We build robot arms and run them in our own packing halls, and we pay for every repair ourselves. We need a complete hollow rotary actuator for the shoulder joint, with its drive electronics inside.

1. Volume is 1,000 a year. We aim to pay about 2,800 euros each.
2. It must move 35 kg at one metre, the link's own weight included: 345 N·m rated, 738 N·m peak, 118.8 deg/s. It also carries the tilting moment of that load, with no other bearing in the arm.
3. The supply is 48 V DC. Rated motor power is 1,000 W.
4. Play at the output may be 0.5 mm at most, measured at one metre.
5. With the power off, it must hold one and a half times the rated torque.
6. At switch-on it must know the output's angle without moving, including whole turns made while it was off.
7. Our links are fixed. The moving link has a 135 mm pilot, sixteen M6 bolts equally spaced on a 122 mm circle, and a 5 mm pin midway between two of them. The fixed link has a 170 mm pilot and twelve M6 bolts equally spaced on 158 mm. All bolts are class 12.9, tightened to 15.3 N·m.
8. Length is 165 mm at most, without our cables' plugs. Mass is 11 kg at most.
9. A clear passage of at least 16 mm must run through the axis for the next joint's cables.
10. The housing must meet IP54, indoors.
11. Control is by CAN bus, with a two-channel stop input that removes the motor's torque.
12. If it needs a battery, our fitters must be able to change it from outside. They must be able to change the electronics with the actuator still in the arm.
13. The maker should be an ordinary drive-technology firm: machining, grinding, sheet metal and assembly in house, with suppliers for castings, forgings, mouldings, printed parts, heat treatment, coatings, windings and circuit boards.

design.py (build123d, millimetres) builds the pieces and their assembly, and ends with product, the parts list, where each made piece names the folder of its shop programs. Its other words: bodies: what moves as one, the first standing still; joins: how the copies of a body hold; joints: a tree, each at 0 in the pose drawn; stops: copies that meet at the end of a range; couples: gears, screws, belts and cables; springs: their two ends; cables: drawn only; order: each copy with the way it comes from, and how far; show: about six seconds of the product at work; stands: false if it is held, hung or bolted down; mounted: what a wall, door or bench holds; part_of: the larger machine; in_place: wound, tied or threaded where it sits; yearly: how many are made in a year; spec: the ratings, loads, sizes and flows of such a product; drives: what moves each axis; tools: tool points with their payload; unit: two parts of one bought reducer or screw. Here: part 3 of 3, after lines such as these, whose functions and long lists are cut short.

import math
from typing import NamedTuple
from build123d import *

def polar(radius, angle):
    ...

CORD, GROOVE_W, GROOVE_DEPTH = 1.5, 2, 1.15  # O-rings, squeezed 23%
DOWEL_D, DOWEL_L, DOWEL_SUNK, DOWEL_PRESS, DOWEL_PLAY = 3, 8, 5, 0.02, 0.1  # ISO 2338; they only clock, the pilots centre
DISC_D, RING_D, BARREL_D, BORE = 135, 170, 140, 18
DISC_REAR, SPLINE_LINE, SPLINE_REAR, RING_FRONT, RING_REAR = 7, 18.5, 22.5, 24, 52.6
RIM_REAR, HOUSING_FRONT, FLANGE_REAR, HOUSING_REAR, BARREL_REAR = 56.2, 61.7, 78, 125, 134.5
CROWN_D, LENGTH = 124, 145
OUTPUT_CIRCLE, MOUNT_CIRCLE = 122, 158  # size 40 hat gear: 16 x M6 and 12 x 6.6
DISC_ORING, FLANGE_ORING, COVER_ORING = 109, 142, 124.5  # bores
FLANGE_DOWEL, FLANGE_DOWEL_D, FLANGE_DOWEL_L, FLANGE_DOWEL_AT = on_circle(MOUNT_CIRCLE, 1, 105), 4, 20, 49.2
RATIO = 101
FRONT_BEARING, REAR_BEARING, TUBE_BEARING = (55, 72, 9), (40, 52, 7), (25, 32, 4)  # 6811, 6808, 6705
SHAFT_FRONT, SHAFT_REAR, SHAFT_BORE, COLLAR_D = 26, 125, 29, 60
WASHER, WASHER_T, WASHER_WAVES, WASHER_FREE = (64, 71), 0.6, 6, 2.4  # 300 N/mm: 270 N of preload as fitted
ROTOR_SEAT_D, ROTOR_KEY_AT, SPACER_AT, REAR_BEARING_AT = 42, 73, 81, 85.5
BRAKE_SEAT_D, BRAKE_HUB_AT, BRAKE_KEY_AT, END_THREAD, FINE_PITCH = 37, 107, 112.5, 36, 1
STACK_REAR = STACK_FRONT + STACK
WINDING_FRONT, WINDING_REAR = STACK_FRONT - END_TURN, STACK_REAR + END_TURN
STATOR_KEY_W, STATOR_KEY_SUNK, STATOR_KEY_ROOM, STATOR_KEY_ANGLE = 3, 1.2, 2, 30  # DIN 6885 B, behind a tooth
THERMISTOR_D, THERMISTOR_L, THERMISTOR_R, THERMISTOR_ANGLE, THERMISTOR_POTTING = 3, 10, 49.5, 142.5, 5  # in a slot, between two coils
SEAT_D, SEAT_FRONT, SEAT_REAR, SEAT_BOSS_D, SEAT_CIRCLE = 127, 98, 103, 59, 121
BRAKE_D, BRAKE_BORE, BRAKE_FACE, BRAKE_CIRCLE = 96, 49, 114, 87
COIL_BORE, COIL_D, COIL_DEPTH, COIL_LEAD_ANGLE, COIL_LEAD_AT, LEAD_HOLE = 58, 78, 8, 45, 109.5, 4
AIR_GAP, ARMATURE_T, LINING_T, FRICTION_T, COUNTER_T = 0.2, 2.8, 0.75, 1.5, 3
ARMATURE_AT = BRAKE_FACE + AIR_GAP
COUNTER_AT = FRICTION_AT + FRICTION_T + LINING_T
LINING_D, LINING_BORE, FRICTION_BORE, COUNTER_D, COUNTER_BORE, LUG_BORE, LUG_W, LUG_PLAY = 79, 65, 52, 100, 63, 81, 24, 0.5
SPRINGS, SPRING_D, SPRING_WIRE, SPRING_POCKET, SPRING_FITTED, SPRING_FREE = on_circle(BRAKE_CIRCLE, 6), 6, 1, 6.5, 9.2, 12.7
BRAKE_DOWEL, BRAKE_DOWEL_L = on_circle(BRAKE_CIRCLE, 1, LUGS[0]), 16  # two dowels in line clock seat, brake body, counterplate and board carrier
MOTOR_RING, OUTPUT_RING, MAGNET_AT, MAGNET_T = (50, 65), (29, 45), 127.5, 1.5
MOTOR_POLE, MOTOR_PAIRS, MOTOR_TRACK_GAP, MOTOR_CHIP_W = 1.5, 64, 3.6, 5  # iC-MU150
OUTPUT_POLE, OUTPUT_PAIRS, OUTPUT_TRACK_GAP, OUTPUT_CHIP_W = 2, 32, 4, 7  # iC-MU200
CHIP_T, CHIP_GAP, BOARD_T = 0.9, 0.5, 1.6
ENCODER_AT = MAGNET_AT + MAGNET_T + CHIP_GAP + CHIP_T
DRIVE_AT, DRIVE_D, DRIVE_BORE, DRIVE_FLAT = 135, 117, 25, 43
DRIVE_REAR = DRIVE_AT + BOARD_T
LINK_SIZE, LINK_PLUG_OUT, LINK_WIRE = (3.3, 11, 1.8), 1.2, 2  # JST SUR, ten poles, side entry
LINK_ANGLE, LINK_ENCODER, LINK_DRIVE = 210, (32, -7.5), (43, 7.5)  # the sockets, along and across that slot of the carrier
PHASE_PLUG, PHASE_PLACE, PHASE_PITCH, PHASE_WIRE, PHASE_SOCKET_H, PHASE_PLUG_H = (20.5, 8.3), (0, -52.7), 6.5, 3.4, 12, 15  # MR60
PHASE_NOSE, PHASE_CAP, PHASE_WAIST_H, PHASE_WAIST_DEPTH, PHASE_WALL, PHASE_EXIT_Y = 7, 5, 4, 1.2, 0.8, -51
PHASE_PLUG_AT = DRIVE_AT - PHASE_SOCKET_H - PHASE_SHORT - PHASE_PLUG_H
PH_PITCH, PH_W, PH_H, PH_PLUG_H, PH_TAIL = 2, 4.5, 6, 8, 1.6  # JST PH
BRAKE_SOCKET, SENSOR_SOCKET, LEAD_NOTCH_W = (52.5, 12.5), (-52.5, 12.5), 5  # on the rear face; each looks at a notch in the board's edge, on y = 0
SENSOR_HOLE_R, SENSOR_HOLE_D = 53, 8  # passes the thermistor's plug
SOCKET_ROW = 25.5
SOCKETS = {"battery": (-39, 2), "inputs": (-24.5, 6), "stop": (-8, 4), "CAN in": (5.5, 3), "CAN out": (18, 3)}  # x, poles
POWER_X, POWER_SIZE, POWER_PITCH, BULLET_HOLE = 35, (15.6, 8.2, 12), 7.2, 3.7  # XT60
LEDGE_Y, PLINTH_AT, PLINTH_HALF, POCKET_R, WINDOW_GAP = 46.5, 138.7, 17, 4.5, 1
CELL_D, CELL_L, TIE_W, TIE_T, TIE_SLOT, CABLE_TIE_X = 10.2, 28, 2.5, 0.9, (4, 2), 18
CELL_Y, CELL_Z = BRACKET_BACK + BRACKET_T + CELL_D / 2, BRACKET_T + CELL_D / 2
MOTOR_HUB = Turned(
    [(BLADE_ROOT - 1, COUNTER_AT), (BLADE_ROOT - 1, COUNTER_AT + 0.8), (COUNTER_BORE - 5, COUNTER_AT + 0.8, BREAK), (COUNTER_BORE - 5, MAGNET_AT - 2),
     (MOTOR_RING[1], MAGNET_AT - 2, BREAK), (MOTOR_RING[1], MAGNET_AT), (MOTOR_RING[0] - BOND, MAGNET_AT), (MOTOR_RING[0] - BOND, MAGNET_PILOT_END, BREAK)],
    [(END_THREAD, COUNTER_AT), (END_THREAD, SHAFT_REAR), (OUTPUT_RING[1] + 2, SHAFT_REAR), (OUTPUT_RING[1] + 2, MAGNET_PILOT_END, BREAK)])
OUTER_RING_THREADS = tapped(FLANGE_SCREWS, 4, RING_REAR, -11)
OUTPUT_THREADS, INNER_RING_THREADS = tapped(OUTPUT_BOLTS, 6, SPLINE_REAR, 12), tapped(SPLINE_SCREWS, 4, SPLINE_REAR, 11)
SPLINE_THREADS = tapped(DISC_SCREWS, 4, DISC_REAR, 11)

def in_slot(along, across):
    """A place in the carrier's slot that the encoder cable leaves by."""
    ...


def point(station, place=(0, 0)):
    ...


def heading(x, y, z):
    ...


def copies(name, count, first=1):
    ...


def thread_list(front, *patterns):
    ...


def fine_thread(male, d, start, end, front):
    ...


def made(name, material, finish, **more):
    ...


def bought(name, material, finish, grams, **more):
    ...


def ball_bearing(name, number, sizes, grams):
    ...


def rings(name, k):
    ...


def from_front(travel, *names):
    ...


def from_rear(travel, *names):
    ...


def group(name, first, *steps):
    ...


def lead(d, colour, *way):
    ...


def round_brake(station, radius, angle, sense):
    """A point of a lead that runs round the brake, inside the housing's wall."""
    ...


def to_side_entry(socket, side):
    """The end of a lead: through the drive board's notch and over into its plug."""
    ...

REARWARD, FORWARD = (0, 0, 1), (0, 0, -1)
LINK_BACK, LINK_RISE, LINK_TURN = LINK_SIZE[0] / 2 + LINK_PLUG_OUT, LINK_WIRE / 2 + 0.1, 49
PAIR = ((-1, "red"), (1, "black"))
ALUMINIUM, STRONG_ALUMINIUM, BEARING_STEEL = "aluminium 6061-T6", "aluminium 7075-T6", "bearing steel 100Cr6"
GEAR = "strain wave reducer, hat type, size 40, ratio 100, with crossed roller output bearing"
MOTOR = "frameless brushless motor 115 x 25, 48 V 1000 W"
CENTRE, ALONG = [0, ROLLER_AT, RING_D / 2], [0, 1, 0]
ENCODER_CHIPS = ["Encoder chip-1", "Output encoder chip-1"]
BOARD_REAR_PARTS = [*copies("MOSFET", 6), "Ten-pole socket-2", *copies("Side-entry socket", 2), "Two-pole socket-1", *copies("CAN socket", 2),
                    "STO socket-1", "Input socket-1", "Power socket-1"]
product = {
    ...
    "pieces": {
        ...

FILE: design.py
        **made("Motor encoder hub", ALUMINIUM, "aluminium", threads=[fine_thread(False, END_THREAD, COUNTER_AT, SHAFT_REAR, MOTOR_HUB.front)]),
        **made("Output encoder hub", ALUMINIUM, "aluminium"),
        **made("Board carrier", ALUMINIUM, "aluminium"),
        **made("Plug holder", "PA12", "dark grey plastic"),
        **made("Encoder board", "FR4", "green plastic"),
        **made("Drive board", "FR4", "green plastic"),
        **made("Socket gasket", "foam", "black foam"),
        **made("Cable bracket", "aluminium 5052-H32", "aluminium"),
        "Output bearing outer ring": bought(GEAR, BEARING_STEEL, "blackened steel", 1480, threads=thread_list(RING_FRONT, OUTER_RING_THREADS)),
        "Output bearing inner ring": bought(GEAR, BEARING_STEEL, "steel", 900, threads=thread_list(SPLINE_REAR, OUTPUT_THREADS, INNER_RING_THREADS)),
        "Crossed rollers": bought(GEAR, BEARING_STEEL, "steel", 220),  # they go round at half the output's speed
        "Circular spline": bought(GEAR, "ductile iron", "#84838a steel", 600, threads=thread_list(DISC_REAR, SPLINE_THREADS)),
        "Flexspline": bought(GEAR, "alloy steel 42CrMo4", "steel", 290),
        "Wave generator": bought(GEAR, "steel C45", "steel", 230),
        "Flexible bearing": bought(GEAR, BEARING_STEEL, "steel", 220),  # only its inner ring turns with the cam
        "Output seal": bought("rotary shaft lip seal 132 x 146 x 7", "rubber NBR", "black rubber", 35),
        "Input seal": bought("rotary shaft lip seal 50 x 62 x 7", "rubber FKM", "brown rubber", 12),
        "Shaft seal": bought("rotary shaft lip seal 25 x 32 x 4", "rubber FKM", "brown rubber", 2),
        "Tube seal": bought("rotary shaft lip seal 22 x 28 x 4", "rubber NBR", "black rubber", 2),
        "Motor stator": bought(MOTOR, "copper", "copper", 1000),  # laminated iron with its winding
        "Motor rotor": bought(MOTOR, "mild steel S235", "steel", 270),  # steel yoke with neodymium magnets
        **ball_bearing("Front bearing", 6811, FRONT_BEARING, 80),
        **ball_bearing("Rear bearing", 6808, REAR_BEARING, 35),
        **ball_bearing("Tube bearing", 6705, TUBE_BEARING, 7),
        "Wave washer": bought(f"bearing preload wave washer {WASHER[0]} x {WASHER[1]} x {WASHER_T}, {WASHER_WAVES} waves, free height {WASHER_FREE}",
                              "spring steel", "blackened steel", 3.5, flexible=True),
        "Brake coil": bought("potted brake coil 24 V 15 W, for 48 V over-excitation", "copper", "copper", 80),
        "Brake lining": bought(f"moulded brake lining ring {LINING_BORE} x {LINING_D} x {LINING_T}, static friction 0.4",
                               "bakelite", "#5a4030 plastic", 2.3),  # resin-bonded friction compound
        "Motor magnet ring": bought(f"nonius magnet ring {MOTOR_RING[0]} x {MOTOR_RING[1]} x {MAGNET_T}, {MOTOR_PAIRS} pairs of {MOTOR_POLE} mm poles", "ferrite", "dark grey plastic", 8),
        "Output magnet ring": bought(f"nonius magnet ring {OUTPUT_RING[0]} x {OUTPUT_RING[1]} x {MAGNET_T}, {OUTPUT_PAIRS} pairs of {OUTPUT_POLE} mm poles", "ferrite", "dark grey plastic", 5),
        "Encoder chip": bought("magnetic encoder chip iC-MU150, DFN-16", "epoxy", "black plastic", 0.1),
        "Output encoder chip": bought("magnetic encoder chip iC-MU200, QFN-48", "epoxy", "black plastic", 0.1),
        # Through its bare metal top and the pad, a MOSFET has 5.5 K/W to the cover: 15 K over it at 27 A, 57 K at 56 A.
        "MOSFET": bought("MOSFET BSC040N10NS5SC, SuperSO8 with dual-side cooling", "epoxy", "black plastic", 0.1),
        "Thermal pad": bought("soft thermal gap pad 30 x 18 x 1, 6 W/m K", "silicone", "light blue rubber", 1.7),
        "Ten-pole socket": bought("JST SM10B-SURS-TF socket", "PA6", "white plastic", 0.1),
        "Ten-pole plug": bought("JST 10SUR-32S plug", "PA6", "white plastic", 0.1),
        "Thermistor": bought("epoxy-potted NTC thermistor 10k, 3 x 10", "epoxy", "black plastic", 0.2),
        "Grommet": bought("sleeve grommet 4 x 8", "rubber", "black rubber", 0.1),
        "Slit grommet": bought("slit sleeve grommet 8 x 5", "silicone rubber", "black rubber", 0.2),
        "Phase socket": bought("MR60 board socket, 3 poles, 30 A, 60 A peak", "PA6", "yellow plastic", 5),
        "Phase plug": bought("MR60 cable plug with cap, 3 poles, 30 A, 60 A peak", "PA6", "yellow plastic", 7),
        "Power socket": bought("XT60 board socket, 2 poles, 30 A, 60 A peak", "PA6", "yellow plastic", 4),
        "Two-pole socket": bought("JST B2B-PH-K socket", "PA6", "white plastic", 0.2),
        "Side-entry socket": bought("JST S2B-PH-K socket", "PA6", "white plastic", 0.2),
        "Two-pole plug": bought("JST PHR-2 plug", "PA6", "white plastic", 0.1),
        "CAN socket": bought("JST B3B-PH-K socket", "PA6", "white plastic", 0.2),
        "STO socket": bought("JST B4B-PH-K socket", "PA6", "white plastic", 0.3),
        "Input socket": bought("JST B6B-PH-K socket", "PA6", "white plastic", 0.4),
        "Backup cell": bought("primary cell ER10280 3.6 V with leads", "stainless steel 304", "purple plastic", 6),  # lithium, in a welded can
        "Cable tie": bought("cable tie 2.5 x 100", "PA6", "black plastic", 0.3, flexible=True),
        "Key": bought("parallel key DIN 6885 A 4 x 4 x 10", "steel C45", "steel", 1),
        "Stator key": bought("parallel key DIN 6885 B 3 x 3 x 25", "steel C45", "steel", 1.8),
        "Disc O-ring": {"bought": f"ORING {DISC_ORING}x{CORD}", "material": "rubber NBR"},
        "Flange O-ring": {"bought": f"ORING {FLANGE_ORING}x{CORD}", "material": "rubber NBR"},
        "Cover O-ring": {"bought": f"ORING {COVER_ORING}x{CORD}", "material": "rubber NBR"},
        "Flange dowel": {"bought": f"ISO2338 {FLANGE_DOWEL_D}x{FLANGE_DOWEL_L}"},
        "Dowel": {"bought": f"ISO2338 {DOWEL_D}x{DOWEL_L}"},
        "Brake dowel": {"bought": f"ISO2338 {DOWEL_D}x{BRAKE_DOWEL_L}"},
        "Disc screw": {"bought": "ISO10642 M4x16", "finish": "blackened steel"},
        "Body screw": {"bought": "ISO10642 M4x12", "finish": "blackened steel"},
        "Spline screw": {"bought": "ISO4762 M4x20", "finish": "blackened steel"},
        "Flange screw": {"bought": "ISO4762 M4x35", "finish": "blackened steel"},
        "Cam screw": {"bought": "ISO4762 M4x12", "finish": "blackened steel"},
        "Cover screw": {"bought": "ISO4762 M2.5x12", "finish": "blackened steel"},
        "Seat screw": {"bought": "ISO4762 M3x10"},
        "Counterplate screw": {"bought": "ISO4762 M3x10"},
        "Carrier screw": {"bought": "ISO4762 M3x10"},
        "Shield screw": {"bought": "ISO7380 M3x5"},
        "Earth screw": {"bought": "ISO7380 M3x5"},
        "Bracket screw": {"bought": "ISO7380 M3x6"},
        "Board screw": {"bought": "ISO7380 M3x8"},
        "Holder screw": {"bought": "ISO7380 M3x8"},
        "Set screw": {"bought": "ISO4026 M3x3"},
    },
    "bodies": {
        "frame": ["Housing-1"],
        "output": ["Output disc-1", "Output tube-1", *copies("Disc screw", 4), *copies("Disc O-ring", 2), "Output bearing inner ring-1", "Crossed rollers-1",
                   "Circular spline-1", *copies("Spline screw", 4), "Tube bearing inner ring-1", "Output encoder hub-1", "Output magnet ring-1",
                   *copies("Set screw", 2)],
        "rotor": ["Motor shaft-1", "Wave generator-1", "Flexible bearing-1", *copies("Cam screw", 6), *copies("Front bearing inner ring", 2),
                  *copies("Rear bearing inner ring", 2), "Tube bearing outer ring-1", "Shaft seal-1", *copies("Brake lining", 2), *copies("Key", 2), "Motor rotor-1", "Rotor hub-1",
                  "Front inner spacer-1", "Rear inner spacer-1", "Rotor spacer-1", "Lock nut-1", "Brake hub-1", "Friction ring-1", "Motor encoder hub-1", "Motor magnet ring-1"],
        "armature": ["Armature-1"],
    },

    # The lock nut, the motor encoder hub and all screws go in with thread locker; only the two earth screws go in dry.
    # The lock nut at 40 N m clamps the rotor hub for 19 N m (motor peak 10), the motor encoder hub at 20 N m the brake hub for 17 (brake 9); the keys back both up.
    # O-rings and seal lips go in greased, the cover's O-ring with silicone grease.
    "joins": [
        ["Output tube-1", "Output disc-1", "press"],
        ["Motor stator-1", "Housing-1", "glue"],  # filled and cured at 100 C, so the housing presses on the film whenever it is cooler; the key takes the torque
        ["Stator key-1", "Motor stator-1", "glue"],
        *[[name, "Friction ring-1", "glue"] for name in copies("Brake lining", 2)],
        ["Motor rotor-1", "Rotor hub-1", "glue"],
        ["Thermistor-1", "Motor stator-1", "glue"],
        ["Grommet-1", "Brake body-1", "press"],
        ["Slit grommet-1", "Bearing seat-1", "press"],
        ["Brake coil-1", "Brake body-1", "glue"],  # potted in epoxy
        ["Motor magnet ring-1", "Motor encoder hub-1", "glue"],
        ["Output magnet ring-1", "Output encoder hub-1", "glue"],
        ["Thermal pad-1", "Rear cover-1", "glue"],  # by its own tack
        ["Output seal-1", "Output bearing outer ring-1", "press"],  # the seals are sold 0.2 over the size drawn
        ["Input seal-1", "Front plate-1", "press"],
        ["Shaft seal-1", "Motor shaft-1", "press"],
        ["Tube seal-1", "Rear cover-1", "press"],
        *[[pin, "Housing-1", "press"] for pin in ("Flange dowel-1", *copies("Dowel", 2))],
        ["Dowel-3", "Bearing seat-1", "press"],
        ["Brake dowel-1", "Counterplate-1", "press"],
        *[[ring, "Motor shaft-1", "press"] for ring in (*copies("Front bearing inner ring", 2), *copies("Rear bearing inner ring", 2), "Tube bearing outer ring-1")],
        *[[part, "Encoder board-1", "solder"] for part in (*ENCODER_CHIPS, "Ten-pole socket-1")],
        *[[part, "Drive board-1", "solder"] for part in ("Phase socket-1", *BOARD_REAR_PARTS)],
        *[[f"Two-pole plug-{k}", socket, "press"] for k, socket in enumerate((*copies("Side-entry socket", 2), "Two-pole socket-1"), 1)],  # friction lock, undone by hand
        *[[f"Ten-pole plug-{k}", f"Ten-pole socket-{k}", "press"] for k in (1, 2)],  # friction lock, undone by hand
        ["Cable tie-1", "Cable bracket-1", "tie"],
        ["Cable tie-1", "Backup cell-1", "tie"],
    ],
    "joints": [
        {"name": "output", "type": "hinge", "on": "frame", "moves": "output", "at": CENTRE, "axis": ALONG},
        {"name": "rotor", "type": "hinge", "on": "frame", "moves": "rotor", "at": point(REAR_BEARING_AT + REAR_BEARING[2]), "axis": ALONG},
        {"name": "brake", "type": "slide", "on": "frame", "moves": "armature", "at": point(ARMATURE_AT), "axis": [0, -1, 0], "range": [0, AIR_GAP]},
    ],
    "stops": [{"joint": "brake", "at": 0, "between": ["Armature-1", "Brake lining-1"]}, {"joint": "brake", "at": AIR_GAP, "between": ["Armature-1", "Brake body-1"]}],
    # The flexible bearing presses the fixed flexspline's 200 teeth into the circular spline's 202; the flexspline lies between the two named
    "couples": [{"follows": "rotor", "drive": "output", "ratio": RATIO, "between": ["Flexible bearing-1", "Circular spline-1"], "unit": True}],
    # Six springs of 52 N, two linings at a radius of 36, friction 0.4: 9 N m at the motor; at 0.28, still 6.3 N m, 630 N m at the output.
    # The coil gets the full supply for 0.2 s and then holds on 12 V; at 120 C and 43 V its 495 ampere-turns pull across a gap of 0.4.
    "springs": [{"copy": name, "from": ["frame", point(ARMATURE_AT - SPRING_FITTED, p)], "to": ["armature", point(ARMATURE_AT, p)]}
                for name, p in zip(copies("Brake spring", 6), SPRINGS)],
    # 0.18 N m/A x 27 A (56 A peak) x 101 x 0.73 gives 358 (743) N m; the gear is rated 345 (738). 2,000 rpm / 101 is 118.8 deg/s.
    # The M4 screws keep the unit together. The links' M6 bolts (12.9, 15.3 N m) carry the torque: 16 clamp disc and circular spline to the
    #   inner ring for 1,870 N m, and 12 clamp outer ring, flexspline and housing for 1,810 N m, at friction 0.15.
    "drives": [{"joint": "output", "by": ["Motor stator-1", "Motor rotor-1"], "rated": 345, "peak": 738, "speed": 118.8, "brake": True}],
    "tools": [{"on": "Output disc-1", "at": point(0), "payload_kg": 35}],  # what the rated torque holds on a link of one metre, which is no part of the joint
    # Rails: 48 V, 26 A (55 A peak) from the power socket, fused 40 A; from it, fused 0.5 A, 12 V 0.3 A for the gate drivers,
    #   5 V 0.3 A for the encoders and CAN, 3.3 V 0.15 A for the processor; 3.6 V 20 uA from the backup cell, through 1k and a diode, for the turn counter.
    # Motor: six-MOSFET bridge, phase socket and plug, three leads of 4 mm2; three four-terminal shunts.
    # Brake: 1.3 A to pull, 0.3 A to hold, fused 2 A; a high-side and a low-side switch, read back by the processor; two-pole plug 1, two leads.
    # Winding thermistor: processor's ADC, two-pole plug 2, two leads.         Backup cell: two-pole plug 3, two leads.
    # Both encoder chips and the turn counter: SPI, the ten-pole plugs, one ten-core cable.
    # Stop: two 24 to 48 V channels on the STO socket, each with its own relay and read-back. The first cuts the gate drivers' supply and the brake's
    #   low side, the second the gate pulses and the brake's high side. The coil then empties into the 48 V rail through two diodes.
    # Pull-downs keep the gate pulses and the brake's switches off while the processor starts; CAN and RS-485 have suppressors at their sockets.
    # Supply, bus, stop and earth cables belong to the robot and end at the rear sockets and earth screws; its supply takes the braking energy.
    "cables": [
        *[lead(PHASE_WIRE, colour, (WINDING_REAR, (k * PHASE_PITCH, PHASE_EXIT_Y), REARWARD),
               *[(PHASE_PLUG_AT + depth, (k * PHASE_PITCH, PHASE_PLACE[1]), REARWARD) for depth in (0, PHASE_CAP - 1)])
          for k, colour in ((-1, "red"), (0, "white"), (1, "black"))],
        *[lead(1.2, colour, (COIL_LEAD_AT + 0.7 * side, polar(COIL_D / 2 - 0.2, COIL_LEAD_ANGLE), (*polar(1, COIL_LEAD_ANGLE), 0)),
               (COIL_LEAD_AT + 0.7 * side, polar(BRAKE_D / 2, COIL_LEAD_ANGLE), (*polar(1, COIL_LEAD_ANGLE), 0)),
               round_brake(COIL_LEAD_AT + 0.7 * side, 55, COIL_LEAD_ANGLE - 9, -1), round_brake(COIL_LEAD_AT + 2 + side, 55 + side, COIL_LEAD_ANGLE - 35, -1),
               *to_side_entry(BRAKE_SOCKET, side)) for side, colour in PAIR],
        *[lead(1, "white", *[(station, polar(radius, THERMISTOR_ANGLE - 0.6 * side), REARWARD)
                             for station, radius in ((STACK_REAR, THERMISTOR_R), (WINDING_REAR + 1, SENSOR_HOLE_R - 1.5), (SEAT_REAR + 1, SENSOR_HOLE_R))],
               round_brake(BRAKE_FACE + side, 55 - side, THERMISTOR_ANGLE + 25, 1), *to_side_entry(SENSOR_SOCKET, side)) for side, _ in PAIR],
        lead(LINK_WIRE, "grey", (ENCODER_AT + BOARD_T + LINK_RISE, in_slot(LINK_ENCODER[0] + LINK_BACK, LINK_ENCODER[1]), (*in_slot(1, 0), 0)),
             (DRIVE_AT - 1.5, in_slot(LINK_TURN, LINK_ENCODER[1]), (*in_slot(1, 0), 0)), (DRIVE_AT + BOARD_T / 2, in_slot(LINK_TURN + LINK_DRIVE[1], 0), (*in_slot(0, 1), 0.3)),
             (DRIVE_REAR + 1.3, in_slot(LINK_TURN, LINK_DRIVE[1]), (*in_slot(-1, 0), 0)),
             (DRIVE_REAR + LINK_RISE, in_slot(LINK_DRIVE[0] + LINK_BACK, LINK_DRIVE[1]), (*in_slot(-1, 0), 0))),
        *[lead(0.9, colour, (BARREL_REAR + CELL_Z + 1.5, (-CELL_L / 2, CELL_Y + side), (-1, 0, 0)),
               (LENGTH + 4, (SOCKETS["battery"][0] - side, LEDGE_Y - 4), (0, -1, 0)), (LENGTH + 4, (SOCKETS["battery"][0] - side, SOCKET_ROW + 4.5), (0, -1, 0)),
               (DRIVE_REAR + PH_PLUG_H, (SOCKETS["battery"][0] - side, SOCKET_ROW), FORWARD)) for side, colour in PAIR],
    ],
    "order": [
        {"put": ["Housing-1"]},
        group("stator", "Motor stator-1", from_rear(20, "Thermistor-1"), {"put": ["Stator key-1"], "from": heading(*polar(1, STATOR_KEY_ANGLE), 0), "travel": 10}),
        from_rear(70, "@stator"),
        from_rear(35, "Phase plug-1"),  # it hangs on the stator's leads and goes in with it
        from_rear(40, *copies("Dowel", 2)),
        from_front(20, "Flange dowel-1", "Flange O-ring-2"),
        group("front plate", "Front plate-1", from_rear(40, "Input seal-1"), from_rear(30, "Wave washer-1"), from_front(30, "Flange O-ring-1")),
        from_front(30, "@front plate"),
        {"group": "gear", "steps": [{"put": [*rings("Output bearing", 1), "Crossed rollers-1"]}, from_front(20, "Output seal-1"), from_front(10, "Disc O-ring-2"),
                                    from_front(30, "Circular spline-1"), from_front(30, *copies("Spline screw", 4)),
                                    from_rear(10, "Flange O-ring-3"), from_rear(50, "Flexspline-1")]},
        from_front(50, "@gear"),
        from_rear(90, *copies("Flange screw", 6)),
        group("rotor", "Motor shaft-1", from_front(40, *rings("Front bearing", 2)), from_front(30, "Front inner spacer-1"),
              from_front(30, "Front outer spacer-1"), from_front(30, *rings("Front bearing", 1)),
              from_front(10, "Shaft seal-1"), {"put": ["Key-1"], "from": [1, 0, 0], "travel": 20},
              from_rear(70, "Rotor hub-1"), from_rear(70, "Motor rotor-1"), from_rear(50, "Rotor spacer-1")),
        from_rear(110, "@rotor"),  # along a guide mandrel through its bore, which keeps the magnets off the stator
        group("rear seat", "Bearing seat-1", from_rear(10, "Dowel-3"), from_rear(25, *rings("Rear bearing", 1)), from_rear(20, "Rear outer spacer-1"),
              from_rear(20, "Rear inner spacer-1"), from_rear(20, *rings("Rear bearing", 2)), from_rear(15, "Brake body-1"),
              from_rear(15, "Brake coil-1"), {"put": ["Grommet-1"], "from": heading(*polar(1, COIL_LEAD_ANGLE), 0), "travel": 30},
              from_front(30, *copies("Body screw", 3)), from_front(20, "Magnetic shield-1"), from_front(25, *copies("Shield screw", 3))),
        from_rear(50, "@rear seat"),
        from_rear(40, *copies("Seat screw", 6)),
        from_rear(30, "Slit grommet-1"),
        {"put": ["Plug holder-1"], "path": [heading(0, -3.6, 0), heading(0, 0, 35)]},
        from_rear(35, *copies("Holder screw", 2)),
        from_rear(30, "Lock nut-1"),
        {"put": ["Key-2"], "path": [[3, 0, 0], [0, 25, 0]]},
        from_rear(30, *copies("Brake spring", 6)),
        from_rear(20, "Armature-1"),
        from_rear(25, "Brake hub-1"),
        group("friction ring", "Friction ring-1", from_front(10, "Brake lining-1"), from_rear(10, "Brake lining-2")),
        from_rear(20, "@friction ring"),
        group("counterplate", "Counterplate-1", from_rear(20, "Brake dowel-1")),
        from_rear(25, "@counterplate"),
        from_rear(25, *copies("Counterplate screw", 3)),
        group("motor encoder", "Motor encoder hub-1", from_rear(10, "Motor magnet ring-1")),
        from_rear(15, "@motor encoder"),  # tightened while the shaft can still be held by its six cam threads
        from_front(30, "Wave generator-1", "Flexible bearing-1"),
        from_front(35, *copies("Cam screw", 6)),
        group("output", "Output disc-1", from_rear(20, "Output tube-1"), from_rear(145, "Disc O-ring-1")),
        from_front(145, "@output"),  # a cone over the tube's step leads it through the shaft seal
        from_front(25, *copies("Disc screw", 4)),
        from_rear(30, *rings("Tube bearing", 1)),
        group("output encoder", "Output encoder hub-1", from_rear(15, "Output magnet ring-1")),
        from_rear(25, "@output encoder"),
        {"put": ["Set screw-1"], "from": [1, 0, 0], "travel": 10},
        {"put": ["Set screw-2"], "from": [0, 0, -1], "travel": 10},
        from_rear(30, "Board carrier-1"),
        from_rear(35, *copies("Carrier screw", 3)),
        group("encoder board", "Encoder board-1", from_front(10, *ENCODER_CHIPS), from_rear(10, "Ten-pole socket-1"),
              {"put": ["Ten-pole plug-1"], "from": heading(*in_slot(1, 0), 0), "travel": 15}),
        from_rear(25, "@encoder board"),
        from_rear(25, *copies("Board screw", 3)),
        group("drive board", "Drive board-1", from_front(15, "Phase socket-1"), from_rear(15, *BOARD_REAR_PARTS)),
        from_rear(30, "@drive board"),
        from_rear(25, *copies("Board screw", 6, 4)),
        *[{"put": [f"Two-pole plug-{k}"], "from": heading(0, -1, 0), "travel": 40} for k in (1, 2)],
        {"put": ["Ten-pole plug-2"], "from": heading(*in_slot(1, 0), 0), "travel": 35},
        from_rear(20, "Socket gasket-1"),
        group("cover", "Rear cover-1", from_front(10, "Cover O-ring-1"), from_rear(10, "Tube seal-1"), from_front(25, "Thermal pad-1")),
        from_rear(40, "@cover"),
        from_rear(35, *copies("Cover screw", 6)),
        from_rear(20, "Cable bracket-1"),
        from_rear(25, *copies("Bracket screw", 2), *copies("Earth screw", 2)),
        from_rear(20, "Backup cell-1"),
        {"put": ["Cable tie-1"], "in_place": "tied"},
        from_rear(15, "Two-pole plug-3"),
    ],
    "show": [
        {"move": {"brake": AIR_GAP}, "seconds": 0.3},
        {"move": {"output": 200}, "seconds": 2.7},
        {"move": {"output": 110}, "seconds": 1.3},
        {"move": {"output": 0}, "seconds": 1.5},
        {"move": {"brake": 0}, "seconds": 0.3},
    ],
    "spec": {
        "size": [RING_D, DRIVE_REAR + POWER_SIZE[2], RING_D], "grams": 9500, "volts": 48, "watts": 1000,
        "ip": 54,  # the housing; the sockets' contacts and the sealed cell lie outside it
        "mates": [["Output disc-1", f"PCD {OUTPUT_CIRCLE}"], ["Output bearing outer ring-1", f"PCD {MOUNT_CIRCLE}"]],
        "loads": [{"joint": "output", "newton_metres": 738}],
    },
}
